**Kick-off: gas grill on a wheeled cabinet**

Families who cook outdoors for eight to ten want one propane grill that roasts, sears and heats a pan. We plan 20,000 a year as a middle-priced product, so cost counts but it must not feel flimsy.

**Cooking**
- At least 0.25 m² of cooking surface, 800 to 1,050 mm above ground, with at least 9 kW under it. One part can be hot while another stays cool.
- At least 3 kW for a pan beside it, and heat from behind for a roast on a 5/16 inch spit (an accessory).
- Every heat source turns down to half or less.
- Lighting by a button without mains power, and the main fire also by a long match.
- Hood lifted by one hand with at most 40 N; it stays open by itself.
- Grease collects in a vessel of at least 0.2 l, emptied without tools.

**Gas**
- One 20 lb cylinder, 310 mm across and 460 mm tall, Type 1 outlet, stands inside and is changed without tools. No spare may be stored beside it.
- One regulator, 2.74 kPa, at most 23 kW. Its rubber hose must stay below 60 °C.
- Brushing against a control must not open the gas; an adult needs at most 25 N.

**Loads and handling**
- 200 N of food, a 70 N pot, and 100 N at the outer end of a set-down surface on each side.
- Shut, it rolls end first through a 700 mm gate, and is at most 1,600 mm long and 1,400 mm high.
- At most 60 kg without the cylinder. No tipping at 15 degrees, with or without it.

It stays outdoors all year and must pass ANSI Z21.58.

The maker is a sheet-metal shop without a foundry, so cast or forged pieces must be small or few. Final assembly is by hand with ordinary hand tools.

# The design

## What the brief fixes first

The cylinder and the cook's height fix the vertical stack. The cart's floor is at 110 mm and the cylinder's collar ends at 540. A heat shield lies at 625, the grease tray's drain at 683, the burners' axis at 822 and the cooking face at 916.

The gate fixes the depth, so the shelves go at the ends. The worst structural case is 100 N at a shelf's end, 363 mm from the firebox.

## Choices that shape the grill

| Question | Option | At the brief's limits | Verdict |
|---|---|---|---|
| Main fire | Two burners | 4.5 kW each; only two zones | Loses on control |
| | **Three, front to rear** | 3 kW each; 210 mm pitch | Chosen |
| | Four | 2.25 kW each; another valve, tube and knob | Loses on cost and mass |
| Gas lock | Ball valve with separate latch | Two actions for the cook | Loses |
| | **Taper plug, push to turn** | One hand; ports set the heat | Chosen |
| Supply past the firebox | Rubber hose up to the manifold | 165 mm of hose above the shield | Loses on heat |
| | **Steel drop pipe** | Hose ends under the shield | Chosen |
| Grates | **Welded 6 mm rod** | 3.5 kg a pair | Chosen for the mass limit, but stores less heat |
| | Cast iron | 6.7 kg a pair | Loses: puts the grill over 60 kg |
| Open hood | Gas spring | A seal close to the fire | Loses |
| | **Weight past the balance point** | Needs only two stop screws | Chosen |

## Making and spreading the heat

All five burners use one 1.05 mm jet. At 2.74 kPa propane leaves at about 54 m/s; 0.87 mm² × 54 m/s × 0.8 × 93 MJ/m³ gives 3.5 kW. The three main burners make 10.5 kW and all five 17.5 kW.

A main burner is a 25 x 1 stainless tube with two rows of 35 ports, each 2 mm. Three more ports cross the top at the spark and leave gaps of about 3.5 mm, so the flame can pass between the rows. The 73 ports give 229 mm², or 15 W/mm². A channel leads the flame to the next burner. Sloping tents protect the ports from grease.

A grate is sixteen 6 mm stainless rods on three cross rods, the outer two of which drop between the ledges. Round rods would touch only at a point, so the weld sinks them 0.5 mm into the cross rods. If eight rods take all 200 N over 180 mm of their 405 mm span, each is stressed to 25 × (405 / 4 − 180 / 8) / 21.2 = 93 MPa, against about 100 for annealed 304 at 400 °C.

The tubes grow when hot. A main burner's tail is screwed down and its mouth slides on the valve's nose. The rear burner grows 630 mm × 17.5e-6 × 380 K = 4 mm, so its tail slides in a slot. Its flames heat a slotted steel reflector facing the spit.

## A valve that stays shut

A spring presses the tapered plug into its seat and holds the stem's pin in a notch of the cap. The knob must go in 2.5 mm before it turns, and can go in 3 mm. The spring has 0.9 mm wire, a 6.5 mm mean diameter and six working coils: 70,000 × 0.9⁴ / (8 × 6.5³ × 6) = 3.5 N/mm. Compressed 3 mm when fitted, it asks for 10 N at first and 21 N at full push.

Full heat is at 90 degrees. Four smaller ports follow, to 250 degrees. The last is 0.7 mm, in series with the jet: 1/√(1 + (1.05/0.7)⁴) = 0.41 of full flow.

Each valve has a spigot, which enters the manifold or a shelf valve's own inlet block, and an O-ring of 2 mm cord in a 1.5 mm groove. Two screws and a saddle draw the valve down metal to metal.

## Shelves that hang on thin sheet

A shelf is bolted through two corner brackets, each with two M6 screws 45 mm apart. The upper screws each take 100 × 363 / 45 / 2 = 403 N. The firebox's side is 1.5 mm sheet and would bend there alone, so the rear wall has welded flanges beside the rear bolts. I estimate 156 MPa, against 200 for hot 430 steel, and 4 mm of sag. That is for a load midway along the end. At a corner one bracket takes nearly all of it, up to 807 N on its upper screw, which would yield the sheet; the stronger bolting that lifting calls for must bear this too.

## The cabinet and its cylinder

The cylinder's foot ring drops through a 204 mm hole, and a wing screw locks it. The free space beside it is 307 mm wide, only 3 mm less than a spare, so a wire barrier stands there. The doors turn 205 degrees.

The front casters stand close to the cart's front edge, against tipping. Their nuts lie in notches of the kick plate, just behind the doors. The kick plate ends 78 mm above ground, so the 75 mm wheels swing under it.

Grease runs over the tray's slopes to one drain and into a cup on the heat shield. The tray slides out at the rear.

## Pieces, materials and processes

Twenty thousand a year pays for blanking and drawing dies, so most pieces are sheet.

| Family | Material | Process | What it asks of the shape |
|---|---|---|---|
| Cart panels, doors | DC01 steel, 0.8 to 1.2 mm | Blank, pierce, fold, powder coat | Open corners, holes clear of bends |
| Firebox, shelves, hood shell | 430 stainless, mostly 0.8 to 1.5 mm | Blank, pierce, fold | Flanges for spot welds |
| Hood caps, drip pan, funnels, shutters, crown | 304 stainless, 0.8 mm | Draw, trim, pierce | Rounded corners |
| Burner tubes | 304 stainless, 25 x 1 | Cut, bend, pierce; press four tails flat | Straight lengths beside bends |
| Tray, cup | DC01 steel, 0.8 mm | Draw or press, enamel | Sloped walls |
| Manifold, drop pipe, nipples | S235 steel | Saw, bend or turn, weld, zinc plate | Flat weld faces |
| Valve body | CW617N brass | Forge, machine, lap | Draft, stock on sealing faces |
| Plug, stem, jet | C360 brass | Machine from bar; lap the plug | Straight tool access |
| Valve cap, knob bezel | Zinc | Die cast; bezel chromed | Draft, even walls |
| Grates | 304 stainless, 6 mm rod | Saw, weld at the crossings | Straight rods |
| Knobs | Glass-filled nylon | Injection mould | Cored out |

The foundry work is bought in.

## Bought parts

Regulator and hose, corrugated hoses, spark module with one AA cell, electrodes, thermometer, casters, magnets, piano hinge, O-rings and standard fasteners are bought. Hose joints are 3/8 inch flares; the rear burner's hose seals on a cone at its valve.

## Order of assembly

1. Build the valves and clamp three on the manifold.
2. Build the cart, hang its doors, and fit the heat shield and cup.
3. Weld the firebox; fit electrodes, manifold and control panel; lower it on the cart.
4. Tilt in the main burners. Fit the shelf valves, rear burner and shelves.
5. Fit the igniter and knobs, then tents, grates, tray, rack and hood.
6. The cook adds the cylinder.

## Check against the brief

Two needs are missed, and both hold up the release for safety: a flame failure valve for the rear burner, and shelf bolts that bear lifting. The model that follows has neither. Its trivet and its shelves' corners are also too weak on paper.

| Target | Verdict |
|---|---|
| Surface 0.25 m², 800 to 1,050 mm high | Met: 2 × 343.5 × 431 mm = 0.30 m², at 916 mm |
| Separate hot and cool parts | Met: three controls |
| 9 kW below, 3 kW beside, heat behind | Met by calculation: 10.5, 3.5 and 3.5 kW |
| Turn down to half | Met by calculation: 41 %. To be checked on the rear burner's new valve |
| Regulator limit 23 kW | Met: 17.5 kW |
| Button and match lighting | To be tested; spark gaps of 3 to 4 mm, a louvre in each side for the match |
| Hood 40 N, stays open | Estimated 32 N, its centre of mass 99 mm behind the pivots when open; to be tested |
| Grease 0.2 l, no tools | Met: about 0.27 l, lifted out |
| Cylinder fits, no tools, no spare | Met: hand coupling and wing screw, which is behind the cart; barrier |
| Hose below 60 °C | To be tested |
| Control lock, at most 25 N | Met by calculation: 21 N. To be tested on the rear burner's new valve, whose magnet has a spring of its own |
| 200 N food, 70 N pot, 100 N shelf | Not shown. Food: 7 % in hand at an assumed 400 °C; the rods' temperature is to be measured, and thicker rod used if it is higher. Pot: on two finger tips 35 × 58 / 12.3 = 165 MPa, too much for hot 304; the fingers must be 7 mm wire instead of 5, for 60 MPa. Shelf: needs the stronger bolting. All to be tested hot |
| 700 mm gate; 1,600 long; 1,400 high | Met: 631, 1,447 and 1,241 mm |
| 60 kg | Not shown, and the two missing changes are still to be added: iron grates would make it about 62 kg, and the rods save 3: 62 − 3 = 59 kg. That leaves about 0.9 kg. Paint on 4.9 m² takes about 0.5 and enamel 0.2, so 0.2 kg is left for the two changes, and corner brackets of twice the thickness alone take that. The thicker trivet fingers add 0.1. The heat shield must then be 0.8 mm thick instead of 1, which saves 0.4 m² × 0.2 mm × 7.85 g/cm³ = 0.6 kg. Sheet 2 % over its nominal thickness would take more than that, so the sum must include the mill's tolerance, and more panels be thinned if it fails. The grill is to be weighed, and searing on the rods to be tested |
| 15 degrees | Met by calculation when shut: at least 15.1 forward without a cylinder, and more with an empty one. Front casters 30 mm further back would give only about 13.4; tan 13.4° + 30 / 916 = 0.271, or 15.1 degrees, for any centre of mass below the cooking face. To be tested, also with doors or hood open; if it fails, the casters must stand further out |
| Outdoors all year, ANSI Z21.58 | To be tested, with leaks and combustion |
| Hand assembly; few castings | Met: screws and nuts; the cast and forged pieces are all small |
| Middle price, not flimsy | Not costed: dies, bought parts and labour are to be priced. Feel to be judged on a prototype |

Other weak spots remain. The grill must be rolled, not lifted by a shelf: 200 N upward at the end would yield the sheet at the bolts. People will still lift it there, so these bolts need backing plates and thicker corner brackets, both sized for two people lifting it with a full cylinder. Each then lifts about 380 N, and a lower screw takes 380 × 363 / 45 / 2 = 1,530 N. Still to be worked out are how the plates pass the rear wall's ledge, which runs between the bolts, and what the thin sheet around them bears. The supply nipple needs a second spanner, as its square hole stops it only after 13 degrees. The rear burner has no flame failure valve, and the glow of its steel reflector is still to be tested. If wind blows the flame out, gas gathers under the hood and may flash, so this burner needs a valve with a thermocouple; the cook then holds its knob in for some seconds at lighting. Still to be worked out are this valve's body, the push that its magnet asks for, and the thermocouple's place in the flame.

design.py (build123d, millimetres) builds the pieces and their assembly, and ends with product, the parts list, where each made piece names the folder of its shop programs. Its other words: bodies: what moves as one, the first standing still; joins: how the copies of a body hold; joints: a tree, each at 0 in the pose drawn; after: joints that move first; holds_by: the pair that keeps a setting, or hand, or load; flexible: thin and springy; stops: copies that meet at the end of a range; rolls: how it runs on the floor; springs: their two ends; cables: drawn only; order: each copy with the way it comes from, and how far; show: about six seconds of the product at work; comes_out: pulls right out; along: threaded on before the wire is fixed; bends: pressed aside as the other moves; in_place: wound, tied or threaded where it sits; carries: the load of its use; yearly: how many are made in a year; spec: the ratings, loads, sizes and flows of such a product; turn: leaves its place by turning. Part 1 of 3:

FILE: design.py
"""Gas grill on a cabinet cart: three main burners, a side burner and a rear burner."""
from itertools import pairwise
from math import asin, cos, degrees, radians, sin, tan

from build123d import *

X, Y, Z = Vector(1, 0, 0), Vector(0, 1, 0), Vector(0, 0, 1)
CUT = Mode.SUBTRACT
SKIN, WALL, PLATE, CHEEK, STRAP, BAR = 0.8, 1, 1.2, 1.5, 2, 3  # sheet gauges
CLEAR, PILOT, CLEAR_M6, CLINCH, PIVOT_HOLE = 4.8, 3.2, 6.6, 8.7, 8.5  # holes for No. 8 tapping screws, M6 screws, clinch nuts and pivots
HALF, WIDE = 357, 720  # from the middle to the firebox's side and to the shelf's end
INSIDE = HALF - CHEEK
DECK, CART_TOP, TOP = 110, 746, 930  # heights of the cart's floor and rim, and of the shelves

# Cart
CART_FRONT, CART_REAR, REAR_TOP, LIP, POST = -270, 255, 675, 25, 45  # depth and flanges
DOOR_Y, DOOR_DEEP, DOOR_LOW, DOOR_HIGH, SEAM, DOOR_GAP = -302, 22, 112.4, 627, 195, 1.5
DOOR_PIVOT, DOOR_SWING, RAIL_TOP, CATCH_X, CATCH_Z = (344, DOOR_Y + 12), 205, 742, 40, 718
PULL_LONG, PULL_HIGH, PULL_OUT, PULL_X, PULL_Z, PULL_PITCH = 198, 37, 35, 7, 611, 130
KICK_LOW, ARCH_HALF, ARCH_RISE, PEG_D = 78, 305, 6, 24  # the front wheels swing under the kick plate
CASTER_X, CASTER_Y, WHEEL_D, TRAIL = 295, (CART_FRONT, CART_REAR - 45), 75, 20
PLATE_Y = (CART_FRONT + 30, CART_REAR - 45)  # the caster plates' origins
CASTER_Z, BEAM_Y = DECK - PLATE - BAR, -30
TANK, TANK_D, TANK_RING, TANK_OUTLET, WING_LONG = (105, 90), 310, 200, 495, 80  # 20 lb propane cylinder
SHIELD_Z, GUSSET_Y, GUSSET_LEG, BARRIER_X, BARRIER_SPAN, BARRIER_HIGH = 625, -150, 110, -190, 200, 180

# Firebox: the fire side of each wall steps out to ledges for burners, tents and grates
BOX_LOW, BOX_FRONT, BOX_REAR, EAR_TOP, TENT_Z, GRATE_Z = 722, -235, 225, 1060, 852, 910
FRONT_STEPS, REAR_STEPS = (-200, -227, -245), (135, 160, 178)
WELD_FLANGE, LOUVRE_Z, LOUVRE_IN, TENT_HALF, TENT_SLOPE, TENT_FOOT, TENT_FEET = 14, 778, 17, 65, 30, 68.5, (-209, 169.5)
TRAY_Y, TRAY_WIDE, TRAY_DEEP, TRAY_RIM, TRAY_DROP, DRAIN_D, CUP_D, CUP_DEEP, CUP_FOOT = -14, 706, 400, 8, 40, 30, 100, 40, 60
GRATE_Y, GRATE_D, GRATE_BARS, GRATE_PITCH, GRATE_SINK = (-243, 188), 6, 16, 22.5, 0.5
RACK_X, RACK_Y, RACK_SPAN, RACK_RODS, ROD_D, ROD_LONG, WIRE_D = 345, 105, 120, 8, 5, 702, 5

# Controls and shelves
PANEL_Y, PANEL_LOW, PANEL_END, NOSE_R, VENTS, VENT_PITCH = -303, 748, 18, 20, 18, 37.5  # PANEL_Y: back of the panels
KNOB_Z, KNOB_PITCH, SIDE_X, KNOB_D, BEZEL_D, IGNITER = 822, 210, 545, 66, 80, (-435, 806)
MAIN_X = (-KNOB_PITCH, 0, KNOB_PITCH)
TABLE_FRONT, TABLE_REAR, TABLE_LIP, FASCIA_LOW, TRIM_D = -279, 205, 70, 765, 32
TRIM_Y, TRIM_Z, TRIM_LONG, TRIM_HOLES = TABLE_FRONT - TRIM_D / 2, TOP - 1 - TRIM_D / 2, WIDE - TRIM_D / 2 - HALF - WALL, (60, 290)
LID_X, LID_WIDE, LID_DEEP, LID_HIGH, LID_SLANT, LID_SWING, HINGE_Y, KNUCKLE = 550, 284, 280, 12, 15, 120, 165, 2.3
HOB_Y, PAN_SIDE, PAN_DEEP, CROWN_D, CROWN_HIGH, CROWN_RIM, CROWN_BOLTS, TRIVET_R = 21, 240, 58, 70, 30, 50, 44, 85
TRIVET_HIGH, AIR_D, AIR_R, SHELF_BOLT, SHELF_Z, SHELF_PITCH = 64.5, 22, 68, 10, 895.5, 45

# Gas train; a valve's z runs forward from the back of the panel
BODY_D, BODY_FRONT, BODY_REAR, NOSE_D, NOSE_END, FOOT, INLET_Z, INLET_D = 22, -4, -48, 12, -62, 22, -29, 4
SEAT_Z, SEAT_D, CHAMBER_D, NECK_D, STEM_D, STEM_FLAT, STEM_Z = (-9, -37), (14.5, 11), 18, 12, 8, 6.5, (-10, 38)
PIN_D, PIN_Z, PUSH, HIGH, LOW, SPRING_SEAT, SPRING_FREE = 3, -3, 3, 90, 250, -23, 16
CAP_BOLT, EAR_BOLT, SADDLE_BOLT, ORIFICE_D, NOSE_CONE = 12.5, 22, 14, 1.05, 2  # the jet passes 3.5 kW at 2.74 kPa
SPIGOT_D, SPIGOT, SPIGOT_HOLE, CORD, GROOVE_WIDE, GROOVE_DEEP = 6, 3, 6.2, 2, 2.5, 1.5  # a 6 x 2 O-ring, squeezed by a quarter
PIPE, PIPE_WALL, PIPE_END, FLARE_D, FLARE_PITCH, FLARE_LONG, GAS_BORE, NIPPLE_BASE = 20, 1.5, 250, 15.875, 1.411, 18, 6, 8  # 3/8 inch flare, 5/8-18 UNF
PIPE_Y, PIPE_Z = PANEL_Y - INLET_Z, KNOB_Z - FOOT - PIPE / 2
DROP_D, DROP_BEND, DROP_Y, DROP_END = 12, 18, -228, SHIELD_Z - 5
TUBE_D, TUBE_BEND, MOUTH_Y, COLLAR, WINDOW_AT, WINDOW_D, LOCK_AT, TAIL, TAIL_END = 25, 45, -248, 3, 19, 12, 8, 25, 12
LOCK_D, LOCK_PILOT, SHUTTER_TURN, BURNER_TILT = 2.9, 2.3, 60, 13
PORT_D, PORT_PITCH, PORT_ANGLE, FIRST_PORT, PORTS, CARRY_Y, TAIL_Y = 2, 8, 50, -175, 35, 88, 147
REAR_X, REAR_Y, REAR_Z, REAR_MOUTH, REAR_PORTS, REAR_PITCH = 315, 203, 975, 850, 76, 6
REAR_ANGLE, LIGHTING_ANGLES, ELBOW_Z = 70, (15, 42), KNOB_Z - 18  # the ports' angles are from straight down
SPARK_GAP, SPARK_ARM, SPARK_REACH, SPARK_ANGLE = 4, 20, 25, 25

# Hood
HOOD_FRONT, HOOD_LOW, HOOD_KNEE, HOOD_TOP, HOOD_LEAN, CAP_X, CAP_RIM = -272, 935, 1020, 1240, 18, 359, 12
HOOD_REAR, HOOD_HEEL, HOOD_PIVOT, HOOD_SWING = 255, 1074, (195, 1035), 94
STOP_R, STOP_ANGLE, SPIT_R, SPIT_ANGLE = 75, 214, 230, 191  # where the stop screws and a spit stand from the pivots
HANDLE_X, HANDLE_Z, HANDLE_OUT, ROSETTE_D, DIAL_UP, DIAL_D, PLATE_DOWN, PEG_X = 283, 983, 60, 46, 124, 80, 74, 94
HOOD_LINE = [(HOOD_REAR - 22, HOOD_HEEL), (HOOD_REAR, HOOD_HEEL), (HOOD_REAR, 1110, 40), (55, HOOD_TOP, 60),
             (HOOD_FRONT + (HOOD_TOP - HOOD_KNEE) * tan(radians(HOOD_LEAN)), HOOD_TOP, 45), (HOOD_FRONT, HOOD_KNEE, 150),
             (HOOD_FRONT, HOOD_LOW), (HOOD_FRONT + 20, HOOD_LOW)]

# Centre lines of wires and tubes
BARRIER_PATH = [(0, way * BARRIER_SPAN / 2, z) for way, z in ((-1, -10), (-1, BARRIER_HIGH), (1, BARRIER_HIGH), (1, -10))]
RACK_PATH = [(0, way * RACK_SPAN / 2, z) for way, z in ((-1, -45), (-1, 0), (1, 0), (1, -45))]
HANDLE_PATH = [(way * HANDLE_X, 0, z) for way, z in ((-1, 0), (-1, HANDLE_OUT), (1, HANDLE_OUT), (1, 0))]
FINGER_PATH = [(0, 0, 0), (0, 0, TRIVET_HIGH), (-58, 0, TRIVET_HIGH)]
DROP_PATH = [(0, PIPE_Y + PIPE / 2, PIPE_Z), (0, DROP_Y, PIPE_Z), (0, DROP_Y, DROP_END + NIPPLE_BASE)]
SIDE_PATH = [(0, 0, -COLLAR), (0, 0, MOUTH_Y - HOB_Y), (0, 74, MOUTH_Y - HOB_Y)]


def seats(way, *points):
    """Places for fasteners whose heads face that way."""
    return [Plane(p, z_dir=way).location for p in points]


def both(way, *points):
    """The same on the right, and mirrored on the left."""
    return seats(way, *points) + seats((-way.X, way.Y, way.Z), *[(-x, y, z) for x, y, z in points])


def facing(x, y, z):
    """A place whose z points to the front, with its y up."""
    return Location((x, y, z), (90, 0, 0))


def from_pivot(radius, angle):
    """A point on the firebox's right side, from the hood's pivot."""
    return Vector(HALF, *HOOD_PIVOT) + (Y * radius).rotate(Axis.X, angle)


VALVES = [facing(x, PANEL_Y, KNOB_Z) for x in (*MAIN_X, -SIDE_X, SIDE_X)]
BEZELS = [valve * Pos(0, 0, SKIN + WALL * (k < 3)) for k, valve in enumerate(VALVES)]
MOUTHS = [*[facing(x, MOUTH_Y, KNOB_Z) for x in (*MAIN_X, SIDE_X)], Location((-REAR_X, REAR_Y, REAR_MOUTH), (180, 0, 0))]
HOB = Pos(SIDE_X, HOB_Y, TOP - PAN_DEEP)
DIAL = Location((0, HOOD_FRONT, HOOD_KNEE), (90 - HOOD_LEAN, 0, 0)) * Pos(0, DIAL_UP)
BUTTON = facing(IGNITER[0], PANEL_Y - SKIN, IGNITER[1])
HINGE = Pos(LID_X, HINGE_Y, TOP + KNUCKLE)
SPARK_OFF = TUBE_D / 2 + SPARK_GAP + SPARK_ARM
ELECTRODES = [*[Location((x, FRONT_STEPS[0], KNOB_Z), (-90, 0, 180 + SPARK_ANGLE)) * Pos(SPARK_OFF, 0) for x in MAIN_X],
              HOB * Rot(0, 0, 180) * Pos(CROWN_D / 2 + SPARK_GAP + SPARK_ARM, 0, SKIN),
              facing(-(REAR_PORTS - 1) * REAR_PITCH / 2, BOX_REAR - WALL, REAR_Z - SPARK_OFF + 1) * Rot(0, 0, -90)]
CASTERS = [Location((side * CASTER_X, y, CASTER_Z), (0, 0, 90 + 90 * side)) for y in CASTER_Y for side in (-1, 1)]
HOOD_PIVOTS = both(X, (HALF, *HOOD_PIVOT))
HOOD_STOPS = both(X, from_pivot(STOP_R, STOP_ANGLE))
TAIL_PIN = seats(-Z, (REAR_X, REAR_Y, REAR_Z - WALL))
TENT_HOLES = [Pos(x + way * TENT_FOOT, y, TENT_Z) for x in MAIN_X for way in (-1, 1) for y in TENT_FEET]
DOOR_PIVOTS = both(-Z, (*DOOR_PIVOT, DOOR_LOW)) + both(Z, (*DOOR_PIVOT, DOOR_LOW + DOOR_HIGH))
BUMPERS = both(-Z, (320, HOOD_FRONT + 11, HOOD_LOW))
HANDLE_FEET = both(-Y, (HANDLE_X, HOOD_FRONT, HANDLE_Z))
GROMMETS = both(X, (HALF, -242, 850))
BARRIER_FEET = seats(Z, *[(BARRIER_X, y, DECK) for y in (-BARRIER_SPAN / 2, BARRIER_SPAN / 2)])
TANK_BOLT = seats(Y, (TANK[0], CART_REAR - PLATE, DECK - 14))
CATCHES = both(-Y, (CATCH_X, CART_FRONT - WALL, CATCH_Z))
LEAF_X = (SEAM + DOOR_GAP) / 2
PEG_SCREW = seats(X, (-HALF, CART_FRONT + 40, 568))
PULL_SCREWS = both(Y, *[(LEAF_X + way * PULL_PITCH / 2, DOOR_Y + SKIN, PULL_Z) for way in (-1, 1)])
TAPPED = {  # tapping screws
    "base": both(X, *[(HALF + WALL, y, DECK - 14) for y in (CART_FRONT + 30, 0, CART_REAR - 30)]),
    "rear": both(Y, *[(HALF - LIP, CART_REAR + SKIN, z) for z in (140, 390, 640)]),
    "rail": both(-Y, *[(HALF - 32, CART_FRONT - WALL, z) for z in (709, 730)]),
    "sill": both(Z, (200, CART_FRONT + 8, DECK + SKIN)) + both(X, (HALF + SKIN, CART_FRONT - 8, DECK - 14)),
    "gusset": both(X, (HALF + WALL, GUSSET_Y + 13, DECK + 85)) + both(-Z, (HALF - 85, GUSSET_Y + 13, DECK - PLATE)),
    "shield": both(X, *[(HALF + WALL, y, SHIELD_Z - 14) for y in (-200, 200)]),
    "tray stop": both(-Z, (HALF - 15, TRAY_Y - TRAY_DEEP / 2 - 2.2, BOX_LOW)),
    "tails": seats(Z, *[(x, TAIL_Y, KNOB_Z + WALL) for x in MAIN_X]),
    "carry-over": seats(Z, *[(x, CARRY_Y, KNOB_Z + TUBE_D / 2 + SKIN) for x in MAIN_X]),
    "reflector": both(-Y, (250, BOX_REAR - WALL - SKIN, 1020)),
    "panel top": both(Z, (150, -257, TOP)),
    "panel ends": both(X, *[(HALF + WALL + SKIN, PANEL_Y + 10, z) for z in (776, 845)]),
    "fascia": both(X, (WIDE, -255, 878)),
    "trim": both(Y, *[(HALF + WALL + at, TABLE_FRONT + WALL, TRIM_Z) for at in TRIM_HOLES]),
    "pan": [HOB * Pos(way * 118, way * 118, PAN_DEEP + SKIN) for way in (-1, 1)],
    "crown": [HOB * Rot(0, 0, 120 * k) * Pos(CROWN_BOLTS, 0, 2 * SKIN) for k in range(3)]}
BOLTED = {  # M6 screws into clinch nuts in the firebox's sides
    "cart": both(X, *[(HALF + WALL, y, 738) for y in (-218, 190)]),
    "shelves": both(X, *[(HALF + WALL, y, SHELF_Z + way * SHELF_PITCH / 2) for y in (TABLE_FRONT + WALL + SHELF_BOLT, TABLE_REAR - WALL - SHELF_BOLT) for way in (-1, 1)])}


def band(t, *line):
    """Section of a folded sheet that lies to the left of a line; a corner's third number is its inside radius, else t."""
    near = [Vector(p[:2]) for p in line]
    left = [Z.cross((b - a).normalized()) for a, b in pairwise(near)]
    far = [p + (a + b) * (t / (1 + a.dot(b))) for p, a, b in zip(near, left[:1] + left, left + left[-1:])]
    with BuildSketch() as section:
        Polygon(*near, *far[::-1])
        for k, (a, b) in enumerate(pairwise(left), 1):
            inner, outer = (far[k], near[k]) if a.cross(b).Z > 0 else (near[k], far[k])
            radius = (*line[k], t)[2]
            fillet(section.vertices().sort_by_distance(inner)[0], radius)
            fillet(section.vertices().sort_by_distance(outer)[0], radius + t)
    return section.sketch


def fold(along, start, end, t, *line):
    """Adds a folded sheet to the part, from start to end along X, Y or Z."""
    plane = Plane.YZ if along == X else Plane.XZ if along == Y else Plane.XY
    extrude(Pos(along * start) * (plane * band(t, *line)), end - start, dir=along)


def pierce(d, *groups):
    """Holes through the sheets at these places."""
    with Locations(*[place for group in groups for place in group]):
        Cylinder(d / 2, 8, mode=CUT)


def turned(*outline, mode=Mode.ADD):
    """Revolves an outline of (radius, z) about Z."""
    with BuildSketch(Plane.XZ) as section:
        Polygon(*outline)
    revolve(section.sketch, Axis.Z, mode=mode)


def rod(d, z0, z1, mode=Mode.ADD):
    with Locations((0, 0, (z0 + z1) / 2)):
        Cylinder(d / 2, abs(z1 - z0), mode=mode)


def bent(d, bore, radius, *points):
    """Sweeps a wire or tube through points, with bends of one radius."""
    with BuildLine() as path:
        FilletPolyline(*points, radius=radius)
    with BuildSketch(Plane(points[0], z_dir=Vector(points[1]) - points[0])) as section:
        Circle(d / 2)
        if bore:
            Circle(bore / 2, mode=CUT)
    sweep(section.sketch, path.line)


def vents(*planes):
    """A group of louvre slots at each place"""
    with BuildSketch(*planes) as slots:
        with GridLocations(130, 24, 2, 3):
            SlotOverall(100, 10)
    extrude(slots.sketch, 3, both=True, mode=CUT)


# Cart. Fixed panels are drawn where they stand, so that each screw's place is given once.
def make_base():
    front, low = DOOR_Y + SKIN, DECK - LIP
    with BuildPart() as part:
        fold(Y, front + 2 * PLATE, CART_REAR - 2 * PLATE, PLATE, (HALF, low), (HALF, DECK), (-HALF, DECK), (-HALF, low))
        fold(X, 2 * PLATE - HALF, HALF - 2 * PLATE, PLATE, (CART_REAR, low), (CART_REAR, DECK), (front, DECK), (front, low))
        pierce(TANK_RING + 4, [Pos(TANK[0], TANK[1] + 2, DECK)])  # seat for the cylinder's foot ring
        pierce(10.5, [caster * Pos(0, 0, BAR) for caster in CASTERS])
        pierce(PIVOT_HOLE, DOOR_PIVOTS)
        pierce(5.5, BARRIER_FEET)
        pierce(CLINCH, TANK_BOLT)
        pierce(CLEAR, TAPPED["gusset"])
        pierce(PILOT, TAPPED["base"], TAPPED["sill"])
    return part.part


def make_caster_plate():  # leads a caster's load to the base's flanges
    with BuildPart() as part:
        with BuildSketch() as plate:
            with Locations((9, -8)):
                Rectangle(100, 100)
            chamfer(plate.vertices().sort_by_distance((60, -60))[0], 30)  # clears the door's pivot
            with Locations((0, 0), (0, CASTER_Y[0] - PLATE_Y[0])):  # for a rear or a front caster
                Circle(5.25, mode=CUT)
        extrude(amount=BAR / 2, both=True)
    return part.part


def make_base_beam():  # bears the cylinder's weight
    with BuildPart() as part:
        fold(X, 3 - HALF, HALF - 3, WALL, (12, -28), (12, 0), (-12, 0))
    return part.part


def cart_side():
    out, corner = HALF + WALL, 2 * WALL
    with BuildPart() as part:
        with BuildSketch(Plane.YZ.offset(HALF)), Locations((CART_FRONT + corner, DECK - LIP)):
            Rectangle(CART_REAR - CART_FRONT - 2 * corner, CART_TOP - DECK + LIP, align=Align.MIN)
        extrude(amount=WALL)
        fold(Z, DECK + 3, CART_TOP, WALL, (out - POST, CART_FRONT), (out, CART_FRONT), (out, 0))
        fold(Z, DECK + 3, REAR_TOP, WALL, (out, 0), (out, CART_REAR), (out - POST, CART_REAR))
        vents(*[Plane.YZ.offset(HALF).shift_origin((HALF, 50, z)) for z in (170, 540)])
        pierce(CLEAR, TAPPED["base"], TAPPED["gusset"], TAPPED["shield"])
        pierce(PILOT, TAPPED["rear"], TAPPED["rail"])
        pierce(CLEAR_M6, BOLTED["cart"])
    return part.part


def make_right_side():
    return cart_side()


def make_left_side():
    with BuildPart() as part:
        add(cart_side().mirror(Plane.YZ))
        pierce(CLEAR, PEG_SCREW)
    return part.part


def make_rear_panel():
    out = CART_REAR + SKIN
    with BuildPart() as part:
        fold(X, -HALF, HALF, SKIN, (out, DECK - LIP), (out, REAR_TOP + 3), (out - 15, REAR_TOP + 3))
        vents(*[Plane((x, out, z), X, Y) for x in (-160, 160) for z in (170, 540)])
        pierce(CLEAR, TAPPED["rear"])
        pierce(8, TANK_BOLT)
    return part.part


def make_top_rail():
    with BuildPart() as part:
        fold(X, WALL - HALF, HALF - WALL, WALL, (CART_FRONT, 698), (CART_FRONT, RAIL_TOP), (DOOR_Y, RAIL_TOP))
        pierce(PIVOT_HOLE, DOOR_PIVOTS)
        pierce(CLEAR, TAPPED["rail"], CATCHES)
    return part.part


def make_kick_plate():
    out, corner = HALF + SKIN, 2 * SKIN
    with BuildPart() as part:
        fold(X, corner - out, out - corner, SKIN, (CART_FRONT + 18, DECK + SKIN), (DOOR_Y, DECK + SKIN), (DOOR_Y, KICK_LOW))
        fold(Z, KICK_LOW, DECK + SKIN - corner, SKIN, (-out, CART_FRONT), (-out, DOOR_Y), (out, DOOR_Y), (out, CART_FRONT))  # returns
        with BuildSketch(Plane.XZ.offset(-DOOR_Y)):
            with BuildLine():
                arch = ThreePointArc((-ARCH_HALF, KICK_LOW), (0, KICK_LOW + ARCH_RISE), (ARCH_HALF, KICK_LOW))
                Line(arch @ 1, arch @ 0)
            make_face()
        extrude(amount=2, both=True, mode=CUT)
        pierce(PIVOT_HOLE, DOOR_PIVOTS)
        pierce(CLEAR, TAPPED["sill"])
        with Locations(*[(side * CASTER_X, CASTER_Y[0] + 8, DECK) for side in (-1, 1)]):
            Box(24, 40, 4, mode=CUT)  # notches for the front casters' nuts
    return part.part

def make_gusset():
    corner, start = 2 * WALL, 12
    with BuildPart() as part:
        with BuildSketch(Plane.XZ):
            Polygon((start, corner), (GUSSET_LEG, corner), (GUSSET_LEG, start), (start, GUSSET_LEG), (corner, GUSSET_LEG), (corner, start))
        extrude(amount=-WALL)
        fold(X, start, GUSSET_LEG, WALL, (0, start), (0, 0), (LIP, 0))
        fold(Z, start, GUSSET_LEG, WALL, (0, LIP), (0, 0), (start, 0))
        pierce(PILOT, seats(Z, (85, 13, 0)), seats(X, (0, 13, 85)))
    return part.part


def make_heat_shield():  # keeps heat from the cylinder and its hose, and carries the grease cup
    front, rear, low, corner = CART_FRONT + 12, CART_REAR - 16, SHIELD_Z - LIP, 2 * WALL
    with BuildPart() as part:
        fold(Y, front + corner, rear - corner, WALL, (HALF, low), (HALF, SHIELD_Z), (-HALF, SHIELD_Z), (-HALF, low))
        fold(X, corner - HALF, HALF - corner, WALL, (rear, low + 10), (rear, SHIELD_Z), (front, SHIELD_Z), (front, low + 10))
        with BuildSketch(Plane((TANK[0], DROP_Y, SHIELD_Z))):
            RectangleRounded(PIPE + 4, PIPE + 4, 1)
        extrude(amount=-WALL, mode=CUT)
        pierce(CUP_FOOT + 3, [Pos(0, TRAY_Y, SHIELD_Z)])
        pierce(PILOT, TAPPED["shield"])
    return part.part


def make_tank_barrier():  # M5 threads at both ends
    with BuildPart() as part:
        bent(WIRE_D, 0, 20, *BARRIER_PATH)
    return part.part


def leaf(wide):
    x, z, corner = wide / 2, DOOR_HIGH / 2, 2 * SKIN
    fold(Z, corner - z, z - corner, SKIN, (-x, DOOR_DEEP), (-x, 0), (x, 0), (x, DOOR_DEEP))
    fold(X, corner - x, x - corner, SKIN, (DOOR_DEEP, z), (0, z), (0, -z), (DOOR_DEEP, -z))


def make_narrow_leaf():
    with BuildPart() as part:
        leaf(HALF - SEAM)
        pierce(6.2, [Pos(DOOR_PIVOT[0] - (HALF + SEAM) / 2, DOOR_PIVOT[1] - DOOR_Y, way * DOOR_HIGH / 2) for way in (-1, 1)])
    return part.part


def make_wide_leaf():
    with BuildPart() as part:
        leaf(SEAM - DOOR_GAP)
        pierce(CLEAR, both(Y, (PULL_PITCH / 2, 0, PULL_Z - DOOR_LOW - DOOR_HIGH / 2)))
    return part.part

def pull_form(inset):
    """A bow that stands furthest out at the door's free edge; the hollow is open below, for the fingers."""
    radius = (PULL_LONG ** 2 + (PULL_OUT - 5) ** 2) / (2 * (PULL_OUT - 5))
    with BuildPart() as form:
        with BuildSketch(), Locations((PULL_LONG / 2, -2 * inset)):
            Rectangle(PULL_LONG - 2 * inset, PULL_HIGH + 2 * inset)
        extrude(amount=PULL_OUT + 1, taper=1.5)
        with Locations((0, 0, PULL_OUT - radius)):
            Cylinder(radius - inset, 2 * PULL_HIGH, rotation=(90, 0, 0), mode=Mode.INTERSECT)
    return form.part


def make_right_pull():
    with BuildPart() as part:
        add(pull_form(0))
        add(pull_form(2.5), mode=CUT)
        for way, high in ((-1, 33), (1, 15)):  # screw bosses
            with Locations((LEAF_X - PULL_X + way * PULL_PITCH / 2, 0, high / 2)):
                Cone(4.2, 4.2 + high / 50, high)
                with Locations((0, 0, -1)):
                    Cone(1.7, 1.7 - high / 100, high - 2, mode=CUT)
    return part.part


def make_left_pull():
    return make_right_pull().mirror(Plane.YZ)


def make_match_peg():
    r = PEG_D / 2
    with BuildPart() as part:
        turned((0, 22), (r - 0.5, 22), (r, 0), (r - 2, 0), (r - 2.5, 20), (4.5, 20), (4.2, 0), (1.7, 0), (1.5, 20), (0, 20))
        fillet(part.faces().sort_by(Axis.Z)[-1].edges(), 3)
    return part.part


# Firebox
def make_right_cheek():  # the firebox's side
    corner, top, spit = 2 * CHEEK, TOP - SKIN, from_pivot(SPIT_R, SPIT_ANGLE)
    start, end, relief = FRONT_STEPS[0] + 4, REAR_STEPS[0] - 4, 2.5
    with BuildPart() as part:
        with BuildSketch(Plane.YZ.offset(HALF)) as plate:
            Polygon((BOX_FRONT, BOX_LOW + corner), (BOX_REAR, BOX_LOW + corner), (BOX_REAR, EAR_TOP - corner), (25, EAR_TOP - corner),
                    (-45, 1022), (-95, top), (PANEL_Y + 1, top), (PANEL_Y + 1, PANEL_LOW + 4), (BOX_FRONT, PANEL_LOW + 4))
            fillet(plate.vertices().sort_by_distance((PANEL_Y, top))[0], NOSE_R)
            with Locations((spit.Y, spit.Z + 30)):
                SlotCenterToCenter(60, 12, rotation=90, mode=CUT)  # bearing for the 12 mm bush of a 5/16 inch spit
            with Locations((start - relief, LOUVRE_Z - 28)):
                Rectangle(end - start + 2 * relief, 31, align=Align.MIN, mode=CUT)
        extrude(amount=-CHEEK)
        # A lanced louvre sheds grease into the tray, and lets in air or a match.
        fold(Y, start, end, CHEEK, (HALF - LOUVRE_IN, LOUVRE_Z - LOUVRE_IN), (HALF, LOUVRE_Z), (HALF, LOUVRE_Z + LIP))
        fold(Y, BOX_FRONT, BOX_REAR, CHEEK, (HALF - LIP, BOX_LOW), (HALF, BOX_LOW), (HALF, BOX_LOW + LIP))  # rail for the tray
        fold(Y, 25, 185, CHEEK, (HALF, EAR_TOP - LIP), (HALF, EAR_TOP), (HALF - LIP, EAR_TOP))  # ledge for the rack
        pierce(WIRE_D + 1.5, [Pos(RACK_X, RACK_Y + way * RACK_SPAN / 2, EAR_TOP) for way in (-1, 1)])
        pierce(CLEAR_M6, seats(X, *[from_pivot(SPIT_R + way * 12, SPIT_ANGLE + 9) for way in (-1, 1)]))  # for a spit motor's bracket
        pierce(23, seats(X, (HALF, PIPE_Y, PIPE_Z)))
        pierce(14, GROMMETS)
        pierce(6.2, HOOD_PIVOTS, HOOD_STOPS)
        pierce(CLINCH, *BOLTED.values())
        pierce(PILOT, TAPPED["panel ends"], TAPPED["tray stop"])
    return part.part


def make_left_cheek():
    with BuildPart() as part:
        add(make_right_cheek().mirror(Plane.YZ))
        with BuildSketch(Plane.YZ.offset(-HALF)), Locations((BOX_REAR, KNOB_Z)):
            SlotCenterToCenter(2 * (BOX_REAR - REAR_Y), 20)  # notch for the rear burner's hose
        extrude(amount=CHEEK, mode=CUT)
    return part.part


def end_flanges(y, way, low, high):
    """Folds both ends of a wall's upright face that way along Y, between reliefs, for spot welds to the sides."""
    with Locations(*[(side * INSIDE, y, (low + high) / 2) for side in (-1, 1)]):
        Box(6 * WALL, 4 * WALL, high - low + 3 * WALL, mode=CUT)
    x, tip = way * INSIDE, y + way * WELD_FLANGE
    fold(Z, low, high, WALL, (-x, tip), (-x, y), (x, y), (x, tip))


def make_front_wall():
    a, b, c = FRONT_STEPS
    with BuildPart() as part:
        fold(X, -INSIDE, INSIDE, WALL, (a + 14, 736), (a, 750), (a, TENT_Z), (b, TENT_Z), (b, GRATE_Z), (c, GRATE_Z), (c, TOP - SKIN), (c - 23, TOP - SKIN))
        end_flanges(a, -1, 758, TENT_Z - 8)
        end_flanges(b, -1, TENT_Z + 12, GRATE_Z - 8)
        with BuildSketch(Plane.XZ.offset(-a)), Locations(*[(x, KNOB_Z + 5) for x in MAIN_X]):
            SlotOverall(40, 30, rotation=90)  # a burner tilts up in it, and comes off its valve
        extrude(amount=WALL, mode=CUT)
        pierce(9, TENT_HOLES)
        pierce(8.2, ELECTRODES[:3])
        pierce(PILOT, TAPPED["panel top"])
    return part.part


def make_rear_wall():  # fumes leave between its top and the hood
    a, b, c = REAR_STEPS
    back, ledge = BOX_REAR - WALL, KNOB_Z - WALL
    with BuildPart() as part:
        fold(X, -INSIDE, INSIDE, WALL, (back, HOOD_PIVOT[1]), (back, GRATE_Z), (c, GRATE_Z), (c, TENT_Z), (b, TENT_Z), (b, ledge), (a, ledge), (a, 750), (a - 14, 736))
        end_flanges(a, 1, 758, ledge - 8)
        end_flanges(c + WALL, -1, TENT_Z + 12, GRATE_Z - 8)  # this and the next take the pull of the shelves' rear bolts
        end_flanges(BOX_REAR, -1, GRATE_Z + 8, REAR_Z - LIP - 6)
        end_flanges(BOX_REAR, -1, REAR_Z + 10, HOOD_PIVOT[1] - 8)
        pierce(9, TENT_HOLES)
        pierce(TUBE_D + 3, [Pos(-REAR_X, REAR_Y, GRATE_Z)])
        pierce(8.2, ELECTRODES[4:])
        pierce(PILOT, TAPPED["tails"], TAPPED["reflector"])
    return part.part


def make_bracket():  # holds an end of the rear burner
    with BuildPart() as part:
        fold(Y, -12, 12, STRAP, (INSIDE - REAR_X + 12, 0), (0, 0), (0, -LIP))
        with BuildSketch(), Locations((INSIDE - REAR_X - 1.5, 0)):
            SlotOverall(15, PIVOT_HOLE)  # the hot tube grows 4 mm along it
        extrude(amount=-STRAP, mode=CUT)
    return part.part


def make_reflector():  # the rear burner's flames play on its slotted face, which glows toward the spit
    back, face = BOX_REAR - WALL, REAR_Y - 33
    with BuildPart() as part:
        fold(X, -270, 270, SKIN, (face, REAR_Z - 23), (face, 1005), (back, 1005), (back, 1030))
        with BuildSketch(Plane.XZ.offset(-face)), Locations((0, REAR_Z + 3)), GridLocations(2 * REAR_PITCH, 0, REAR_PORTS // 2 + 1, 1):
            SlotOverall(34, 4, rotation=90)
        extrude(amount=SKIN, mode=CUT)
        pierce(CLEAR, TAPPED["reflector"])
    return part.part


def make_carry_over():  # leads the flame from burner to burner
    with BuildPart() as part:
        fold(X, -KNOB_PITCH - 18, KNOB_PITCH + 18, SKIN, (-29, 0), (-19, 10), (-9, 0), (9, 0))
        pierce(CLEAR, [Pos(x, 0) for x in MAIN_X])
    return part.part


def make_heat_tent():  # its four feet drop into holes in the ledges
    slope = tan(radians(TENT_SLOPE))
    foot = [(TENT_HALF - 5, 5 * slope), (TENT_FOOT, (TENT_HALF - TENT_FOOT) * slope), (TENT_FOOT, -9)]
    with BuildPart() as part:
        fold(Y, FRONT_STEPS[1] + 3, REAR_STEPS[2] - 3, SKIN, (-TENT_HALF, 0), (0, TENT_HALF * slope), (TENT_HALF, 0))
        for y in TENT_FEET:
            for line in (foot, [(-x, z) for x, z in foot[::-1]]):
                fold(Y, y - 2.5, y + 2.5, SKIN, *line)
        for side in (-1, 1):
            with Locations(Location((side * TENT_HALF, -25, 0), (0, side * TENT_SLOPE, 0)) * Pos(-side * 16, 0)), GridLocations(0, 30, 1, 12):
                Cylinder(5, 4, mode=CUT)
    return part.part


GRATE_LONG, GRATE_WIDE = GRATE_Y[1] - GRATE_Y[0], (GRATE_BARS - 1) * GRATE_PITCH + 10
GRATE_RIBS = (GRATE_Y[0] + 23, sum(GRATE_Y) / 2, GRATE_Y[1] - 17)


def make_grate_bar():
    with BuildPart() as part:
        rod(GRATE_D, -GRATE_LONG / 2, GRATE_LONG / 2)
    return part.part


def make_grate_rib():  # a grate's outer two drop between the ledges
    with BuildPart() as part:
        rod(GRATE_D, -GRATE_WIDE / 2, GRATE_WIDE / 2)
        with Locations(*[(0, GRATE_D - GRATE_SINK, GRATE_PITCH * (k - (GRATE_BARS - 1) / 2)) for k in range(GRATE_BARS)]):
            Cylinder(GRATE_D / 2, 2 * GRATE_D, rotation=(0, 90, 0), mode=CUT)  # the weld sinks the bars in here
    return part.part


def make_rack_end():
    with BuildPart() as part:
        bent(WIRE_D, 0, 8, *RACK_PATH)
    return part.part


def make_rack_rod():
    with BuildPart() as part:
        rod(ROD_D, -ROD_LONG / 2, ROD_LONG / 2)
    return part.part


def tray_form(inset, high):
    """The tray's underside as a solid, or with an inset the room in it."""
    with BuildPart() as form:
        with BuildSketch(Plane.XY.offset(inset)):
            RectangleRounded(TRAY_WIDE - 2 * inset, TRAY_DEEP - 2 * inset, 10 - inset)
        extrude(amount=high)
        fillet(form.faces().sort_by(Axis.Z)[0].edges(), 3 - inset)
        with BuildSketch(Plane.XY.offset(inset)):
            RectangleRounded(2 * (HALF - LIP - 4), TRAY_DEEP - 32, 30)
        with BuildSketch(Plane.XY.offset(inset - TRAY_DROP)):
            RectangleRounded(70, 70, 30)
        loft()
    return form.part


def make_grease_tray():
    with BuildPart() as part:
        add(tray_form(0, TRAY_RIM))
        add(tray_form(SKIN, TRAY_RIM), mode=CUT)
        pierce(DRAIN_D, [Pos(0, 0, -TRAY_DROP)])
    return part.part


def make_tray_pull():  # its knee springs over the rear panel's top edge and keeps the tray home
    start, top, knee = TRAY_Y + TRAY_DEEP / 2 - 16, BOX_LOW + CHEEK - SKIN, Vector(CART_REAR - 17, REAR_TOP + 0.3)
    with BuildPart() as part:
        fold(X, -50, 50, SKIN, (start, top), (start + 20, top), (knee.X, knee.Y, 2), (knee.X + 14, knee.Y + 14), (knee.X + 44, knee.Y + 14), (knee.X + 44, knee.Y + 32))
        fillet(part.edges().filter_by(Axis.Y).group_by(Axis.Y)[-1], 6)
    return part.part


CUP_LINE = [(0, -4), (CUP_FOOT / 2 - 4, -4, 2), (CUP_FOOT / 2, 0, 2), (CUP_D / 2 - 4, 0, 6), (CUP_D / 2, CUP_DEEP, 3), (CUP_D / 2 + 10, CUP_DEEP)]


def make_grease_cup():  # stands on the heat shield with its foot in a hole, and is taken by its rim
    with BuildPart() as part:
        revolve(Plane.XZ * band(SKIN, *CUP_LINE), Axis.Z)
    return part.part


def knob_holes(valves):
    pierce(32, valves)
    pierce(4.5, [valve * Pos(way * EAR_BOLT, 0) for valve in valves for way in (-1, 1)])


def make_lower_panel():
    face, out, corner = PANEL_Y - WALL, HALF + WALL, 2 * WALL
    with BuildPart() as part:
        fold(Z, PANEL_LOW + corner, TOP - TABLE_LIP - 2, WALL, (-out, face + PANEL_END), (-out, face), (out, face), (out, face + PANEL_END))
        fold(X, corner - out, out - corner, WALL, (face, KNOB_Z), (face, PANEL_LOW), (face + 40, PANEL_LOW))
        knob_holes(VALVES[:3])
        pierce(CLEAR, TAPPED["panel ends"])
    return part.part


def make_upper_panel():
    face = PANEL_Y - WALL - SKIN
    with BuildPart() as part:
        fold(X, -HALF, HALF, SKIN, (FRONT_STEPS[2], TOP), (face, TOP, NOSE_R), (face, KNOB_Z))
        with BuildSketch(Plane.XZ.offset(-face)), Locations(*[(x, KNOB_Z) for x in MAIN_X]):
            Circle(BEZEL_D / 2 - 4)  # seats behind the bezels
        extrude(amount=-SKIN)
        with BuildSketch(Plane.XZ.offset(-face)), Locations((0, TOP - 30)), GridLocations(VENT_PITCH, 0, VENTS, 1):
            SlotOverall(27, 4)
        extrude(amount=-SKIN, mode=CUT)
        knob_holes(VALVES[:3])
        pierce(CLEAR, TAPPED["panel top"])
    return part.part


# Burners: each tube starts at its mouth and runs along -z
def mouth_holes():
    """Air windows and the hole for the shutter's screw."""
    with Locations((0, 0, -WINDOW_AT)):
        Cylinder(WINDOW_D / 2, TUBE_D + 2, rotation=(0, 90, 0), mode=CUT)
    pierce(LOCK_PILOT, seats(Y, (0, -TUBE_D / 2, -LOCK_AT)))


def flat_tail(hole):
    """A tube's end at z = 0, pressed shut, with the hole for its screw."""
    wide, ramp = 39.7, 1.2 * TUBE_D
    with BuildPart() as tail:
        for wall, thick, mode in ((0, 2 * WALL, Mode.ADD), (WALL, 0.05, CUT)):
            with BuildSketch(Plane.XY.offset(TAIL + ramp)):
                Circle(TUBE_D / 2 - wall)
            with BuildSketch(Plane.XY.offset(TAIL)):
                SlotOverall(wide - 2 * wall, thick)
            loft(mode=mode)
        with BuildSketch():
            SlotOverall(wide, 2 * WALL)
        extrude(amount=TAIL)
        pierce(hole, seats(Y, (0, 0, TAIL_END)))
    return tail.part


MAIN_HOLES = [(FIRST_PORT + k * PORT_PITCH, side * PORT_ANGLE) for side in (-1, 1) for k in range(PORTS)]
MAIN_HOLES += [(FIRST_PORT, k * PORT_ANGLE / 2) for k in (-1, 0, 1)]  # these lead the flame over the top, from row to row


def make_main_burner():
    end = MOUTH_Y - TAIL_Y - TAIL_END
    with BuildPart() as part:
        rod(TUBE_D, -COLLAR, end + TAIL + 1.2 * TUBE_D)
        rod(TUBE_D - 2 * WALL, 0, end, CUT)
        mouth_holes()
        pierce(PORT_D, [Rot(0, 0, angle) * facing(0, TUBE_D / 2, MOUTH_Y - y) for y, angle in MAIN_HOLES])
        pierce(PILOT, [facing(0, TUBE_D / 2, MOUTH_Y - CARRY_Y)])
        add(Pos(0, 0, end) * flat_tail(CLEAR))
    return part.part


REAR_HOLES = [((k - (REAR_PORTS - 1) / 2) * REAR_PITCH, REAR_ANGLE) for k in range(REAR_PORTS)]
REAR_HOLES += [(REAR_HOLES[0][0], angle) for angle in LIGHTING_ANGLES]  # these lead the flame up from the spark


def make_rear_burner():
    rise, end = REAR_MOUTH - REAR_Z, 2 * REAR_X + TAIL_END
    with BuildPart() as part:
        bent(TUBE_D, TUBE_D - 2 * WALL, TUBE_BEND, (0, 0, -COLLAR), (0, 0, rise), (end - TAIL - 1.2 * TUBE_D, 0, rise))
        mouth_holes()
        pierce(PORT_D, [Location((REAR_X + x, 0, rise), (-angle, 0, 0)) * Pos(0, 0, TUBE_D / 2) for x, angle in REAR_HOLES])
        add(Plane((end, 0, rise), Y, -X) * flat_tail(6.2))
    return part.part


def make_side_tube():
    with BuildPart() as part:
        bent(TUBE_D, TUBE_D - 2 * WALL, TUBE_BEND, *SIDE_PATH)
        mouth_holes()
    return part.part


VENTURI_R, THROAT_D, SHUTTER_R, SHUTTER_LONG, MOUTH_D = 11.4, 13, TUBE_D / 2 + 0.1 + SKIN, 29, NOSE_D + 1
VENTURI_LINE = [(0, -47), (8.4, -47, 1.6), (VENTURI_R, -35, 6), (VENTURI_R, -27)]
SHUTTER_LINE = [(SHUTTER_R, -SHUTTER_LONG), (SHUTTER_R, 0, 2), (0, 0)]
SHUTTER_WINDOWS = [Location((0, 0, -WINDOW_AT), (0, 0, SHUTTER_TURN / 2 + turn)) * facing(0, -TUBE_D / 2, 0) for turn in (-90, 90)]


def make_venturi():
    with BuildPart() as part:
        revolve(Plane.XZ * band(SKIN, *VENTURI_LINE), Axis.Z)
        pierce(THROAT_D, [Pos(0, 0, VENTURI_LINE[0][1])])
    return part.part


def make_air_shutter():  # caps the tube, and sits on the valve's nose
    with BuildPart() as part:
        revolve(Plane.XZ * band(SKIN, *SHUTTER_LINE), Axis.Z)
        pierce(MOUTH_D, [Location()])
        pierce(WINDOW_D, SHUTTER_WINDOWS)
        with Locations((0, -SHUTTER_R, -LOCK_AT)):
            Box(TUBE_D, 7, LOCK_D + 0.3, mode=CUT)  # slit for the screw: along it the windows go from open to shut
    return part.part


# Valves: z points to the knob and y up
STOCK = 1.5


def valve_forging(stock):
    front, rear, nose, foot = BODY_FRONT + stock, BODY_REAR - stock, NOSE_D / 2 + stock, -FOOT - stock
    with BuildPart() as form:
        turned((0, front + 2), (BODY_D / 2, front), (BODY_D / 2, rear), (nose, rear - 1), (nose, NOSE_END - stock), (0, NOSE_END - stock - 2))
        with BuildSketch(Plane.YZ) as web:
            Polygon((foot, front), (foot, INLET_Z + 7), (foot - SPIGOT, INLET_Z + 5), (foot - SPIGOT, INLET_Z - 5), (foot, INLET_Z - 7), (foot, rear),
                    (0, rear), (0, -14), (CAP_BOLT + 4, -14), (CAP_BOLT + 4, front))
            fillet(web.vertices(), 1.5)
        extrude(amount=7, both=True, taper=4)
    return form.part

def make_valve_body():
    with BuildPart() as part:
        add(valve_forging(STOCK))
        with Locations((0, -FOOT, BODY_FRONT)):
            Box(2 * BODY_D, 2 * FOOT, BODY_FRONT - BODY_REAR, align=(Align.CENTER, Align.MIN, Align.MAX), mode=Mode.INTERSECT)
        turned((0, BODY_REAR), (5, BODY_REAR), (5, BODY_REAR - 3), (NOSE_D / 2, BODY_REAR - 3), (NOSE_D / 2, NOSE_END + NOSE_CONE),
               (NOSE_D / 2 - NOSE_CONE, NOSE_END), (0, NOSE_END))  # M12 x 1, with a 45 degree cone for a flared hose
        turned((0, BODY_FRONT), (CHAMBER_D / 2, BODY_FRONT), (CHAMBER_D / 2, SEAT_Z[0]), (SEAT_D[0] / 2, SEAT_Z[0]), (SEAT_D[1] / 2, SEAT_Z[1]), (0, SEAT_Z[1]), mode=CUT)
        rod(9, SEAT_Z[1], SEAT_Z[1] - 2, CUT)
        rod(5.25, SEAT_Z[1], NOSE_END, CUT)
        rod(6, NOSE_END + 10, NOSE_END, CUT)  # M6 x 0.75 for the orifice
        with Locations(facing(0, -FOOT, INLET_Z)):
            rod(SPIGOT_D + 2 * GROOVE_WIDE, 0, -GROOVE_DEEP, CUT)
            rod(SPIGOT_D, -GROOVE_DEEP, SPIGOT)  # enters the manifold
            rod(INLET_D, SPIGOT, -FOOT, CUT)
            with GridLocations(0, 2 * SADDLE_BOLT, 1, 2):
                rod(4, 0, -8.5, CUT)
                rod(3.3, 0, -10.2, CUT)
        with GridLocations(0, 2 * CAP_BOLT, 1, 2):
            rod(3, BODY_FRONT, BODY_FRONT - 5, CUT)
            rod(2.5, BODY_FRONT, BODY_FRONT - 6, CUT)
    return part.part


PLUG_TOP, PLUG_END, PLUG_BORE, PLUG_FLOOR, FILM = -1, -35, 7, -26, 0.02
PLUG_PORTS = [(d, HIGH + k * (LOW - HIGH) / 4) for k, d in enumerate((2.5, 1.4, 1.05, 0.85, 0.7))]  # each opens as the last one shuts: 98, 87, 71, 55 and 41 % of the jet's flow
PLUG_D = [SEAT_D[0] - 2 * FILM - (SEAT_D[0] - SEAT_D[1]) * (z - SEAT_Z[0]) / (SEAT_Z[1] - SEAT_Z[0]) for z in (SEAT_Z[0], PLUG_END)]
SLOT_WIDE, SLOT_FLOOR = PIN_D + 0.2, PIN_Z - PUSH - PIN_D / 2


def make_valve_plug():  # lapped to its seat and pressed home by the spring; drawn on its film of grease
    with BuildPart() as part:
        turned((0, PLUG_TOP), (NECK_D / 2, PLUG_TOP), (NECK_D / 2, SEAT_Z[0]), (PLUG_D[0] / 2, SEAT_Z[0]), (PLUG_D[1] / 2, PLUG_END), (0, PLUG_END))
        rod(STEM_D, PLUG_TOP, SPRING_SEAT, CUT)
        rod(PLUG_BORE, PLUG_FLOOR, PLUG_END, CUT)
        with Locations((0, 0, SLOT_FLOOR)):
            Box(SLOT_WIDE, NECK_D + 1, 10, align=(Align.CENTER, Align.CENTER, Align.MIN), mode=CUT)  # slot for the pin
        for d, turn in PLUG_PORTS:
            with Locations(Rot(0, 0, -turn) * facing(0, 0, INLET_Z)):
                rod(d, 0, 7, CUT)
    return part.part


STEM_ROD, FLAT_FROM = 7.94, 9  # 5/16 inch rod


def make_valve_stem():  # 8 mm stem with a flat, as for standard knobs
    with BuildPart() as part:
        rod(STEM_ROD, *STEM_Z)
        with Locations((0, STEM_D / 2 - STEM_FLAT, FLAT_FROM)):
            Box(STEM_D, 2, 30, align=(Align.CENTER, Align.MAX, Align.MIN), mode=CUT)
        pierce(PIN_D, [facing(0, 0, PIN_Z)])
    return part.part


SPRING_D, SPRING_WIRE = 7.4, 0.9

def make_valve_spring():
    with BuildPart() as part:
        rod(SPRING_D, 0, STEM_Z[0] - SPRING_SEAT)
        rod(SPRING_D - 2 * SPRING_WIRE, 0, STEM_Z[0] - SPRING_SEAT, CUT)
    return part.part


def make_valve_cap():
    neck, chamber, roof = NECK_D / 2 + 0.2, CHAMBER_D / 2 - 0.1, PLUG_TOP + 0.4
    pin_half = degrees(asin((PIN_D / 2 + 0.02) / neck))
    with BuildPart() as part:
        with BuildSketch():
            Circle(BODY_D / 2 + 1)
            SlotCenterToCenter(2 * EAR_BOLT, 10)
            SlotCenterToCenter(2 * CAP_BOLT, 9, rotation=90)
        extrude(amount=BODY_FRONT, taper=2)
        turned((0, 0), (9.3, 0), (9.1, 2), (6.5, 2), (6.3, 5), (0, 5))
        with BuildSketch(Plane.XZ.rotated((0, 0, 90 + LOW + pin_half))):
            Polygon((neck, BODY_FRONT), (chamber, BODY_FRONT), (chamber - 0.1, BODY_FRONT - 3.5), (neck + 0.1, BODY_FRONT - 3.5))
        revolve(axis=Axis.Z, revolution_arc=360 - LOW - 2 * pin_half)  # the shoulder that ends the pin's travel
        turned((0, BODY_FRONT), (neck, BODY_FRONT), (neck - 0.1, roof), (STEM_D / 2 + 0.1, roof), (STEM_D / 2 + 0.1, 0), (STEM_D / 2 + 0.25, 5), (0, 5), mode=CUT)
        with BuildSketch(Plane.XY.offset(BODY_FRONT)):
            Rectangle(PIN_D + 0.4, CHAMBER_D / 2, align=(Align.CENTER, Align.MIN))
        extrude(amount=PIN_Z + PIN_D / 2 - BODY_FRONT, taper=2, mode=CUT)  # the notch that locks it at off
        with Locations((0, 0, BODY_FRONT / 2)), GridLocations(0, 2 * CAP_BOLT, 1, 2):
            Cone(1.85, 1.7, -BODY_FRONT, mode=CUT)
        pierce(4, [Pos(way * EAR_BOLT, 0) for way in (-1, 1)])
    return part.part


ORIFICE_HEX, ORIFICE_HEAD, ORIFICE_SHANK = 7, 5, 8


def make_orifice():  # M6 x 0.75
    with BuildPart() as part:
        with BuildSketch():
            RegularPolygon(ORIFICE_HEX / 2, 6, major_radius=False)
        extrude(amount=-ORIFICE_HEAD)
        turned((0, 0), (2.5, 0), (2.5, 1.5), (3, 1.5), (3, ORIFICE_SHANK - 0.5), (2.5, ORIFICE_SHANK), (0, ORIFICE_SHANK))
        rod(3, ORIFICE_SHANK, 2 - ORIFICE_HEAD, CUT)
        rod(ORIFICE_D, 0, -ORIFICE_HEAD, CUT)
    return part.part


def make_saddle():  # draws a valve's foot down on the manifold
    with BuildPart() as part:
        with BuildSketch():
            SlotCenterToCenter(2 * SADDLE_BOLT, 16, rotation=90)
            with GridLocations(0, 2 * SADDLE_BOLT, 1, 2):
                Circle(2.25, mode=CUT)
        extrude(amount=BAR)
    return part.part


def make_manifold():
    with BuildPart() as part:
        with BuildSketch(Plane.YZ):
            RectangleRounded(PIPE, PIPE, 2)
            RectangleRounded(PIPE - 2 * PIPE_WALL, PIPE - 2 * PIPE_WALL, 0.5, mode=CUT)
        extrude(amount=PIPE_END, both=True)
        pierce(SPIGOT_HOLE, [Pos(x, 0, PIPE / 2) for x in MAIN_X])
        pierce(GAS_BORE, seats(Y, (TANK[0], PIPE / 2, 0)))
    return part.part


def make_drop_pipe():  # takes the supply past the firebox in steel, so that the hose ends under the heat shield
    with BuildPart() as part:
        bent(DROP_D, DROP_D - 2 * PIPE_WALL, DROP_BEND, *DROP_PATH)
    return part.part


FLARE = [(6.7, 0), (6.7, 3), (FLARE_D / 2, 3), (FLARE_D / 2, 13), (6.7, 14), (6.7, 15), (3.7, FLARE_LONG)]  # relief, thread, 45 degree cone
INLET_LONG = 36


def flare_block(long):
    Box(PIPE, PIPE, long, align=(Align.CENTER, Align.CENTER, Align.MAX))
    turned((0, 0), *FLARE, (0, FLARE_LONG))


def make_flare_nipple():
    with BuildPart() as part:
        flare_block(NIPPLE_BASE)
        rod(GAS_BORE, FLARE_LONG, -NIPPLE_BASE, CUT)
    return part.part


def make_hose_inlet():  # takes the manifold's place under a shelf valve
    with BuildPart() as part:
        flare_block(INLET_LONG)
        rod(GAS_BORE, FLARE_LONG, -INLET_LONG / 2 - 4, CUT)
        with Locations(facing(0, 0, -INLET_LONG / 2)):
            rod(SPIGOT_HOLE, 0, -PIPE, CUT)
    return part.part


KNOB_UP, SKIRT, GRIP_HIGH, SOCKET, CLIP = 10, 10, 30, 8, 0.3


def d_section(grow, pinch=0):
    """The stem's section at its flat, grown all round."""
    with BuildSketch() as section:
        Circle(STEM_D / 2 + grow)
        with Locations((0, STEM_D / 2 - STEM_FLAT - grow + pinch)):
            Rectangle(2 * STEM_D, STEM_D, align=(Align.CENTER, Align.MAX), mode=CUT)
    return section.sketch


def make_knob():
    with BuildPart() as part:
        for wall, mode in ((0, Mode.ADD), (2, CUT)):
            with BuildPart(mode=mode) as form:
                with BuildSketch():
                    Circle(KNOB_D / 2 - wall)
                extrude(amount=SKIRT - wall, taper=3)
                with BuildSketch(Plane.XY.offset(SKIRT - wall)):
                    SlotOverall(KNOB_D - 3 - 2 * wall, 18 - 2 * wall, rotation=90)
                extrude(amount=GRIP_HIGH - SKIRT, taper=2)
                fillet(form.faces().sort_by(Axis.Z)[-1].edges(), 3 - wall)
        floor = STEM_Z[1] - KNOB_UP
        turned((5.5, floor - SOCKET - 2), (7, floor - SOCKET - 2), (7.2, floor), (0, floor), (0, floor - SOCKET), (4.8, floor - SOCKET))
        extrude(Pos(0, 0, floor) * d_section(CLIP), -SOCKET, mode=CUT)  # socket for the clip
        with BuildSketch(Plane.XY.offset(GRIP_HIGH)), Locations((0, 18)):
            SlotOverall(18, 3, rotation=90)  # index mark
        extrude(amount=-0.5, mode=CUT)
    return part.part


BEZEL_FLOOR, BEZEL_HIGH = 1.5, 10


def make_bezel():
    r, well = BEZEL_D / 2, KNOB_D / 2 + 1
    with BuildPart() as part:
        turned((16, 0), (well + 1, 0), (well + 1.4, BEZEL_HIGH - 3), (well + 2.6, BEZEL_HIGH - 3), (r - 1.5, 0), (r, 0), (r, 3), (r - 2.2, BEZEL_HIGH), (well, BEZEL_HIGH), (well - 0.5, BEZEL_FLOOR), (16, BEZEL_FLOOR))
        fillet(part.faces().sort_by(Axis.Z)[-1].edges(), 1)
        fillet(part.edges().sort_by_distance((well, 0, BEZEL_FLOOR)).filter_by(GeomType.CIRCLE)[0], 0.5)
        pierce(4.5, [Pos(way * EAR_BOLT, 0) for way in (-1, 1)])
        with Locations(*[Rot(0, 0, turn) * Pos(0, r - 4, BEZEL_HIGH) for turn in (0, HIGH, (HIGH + LOW) / 2, LOW)]):
            Box(1.5, 8, 1, mode=CUT)  # ticks for off, high, medium and low
    return part.part
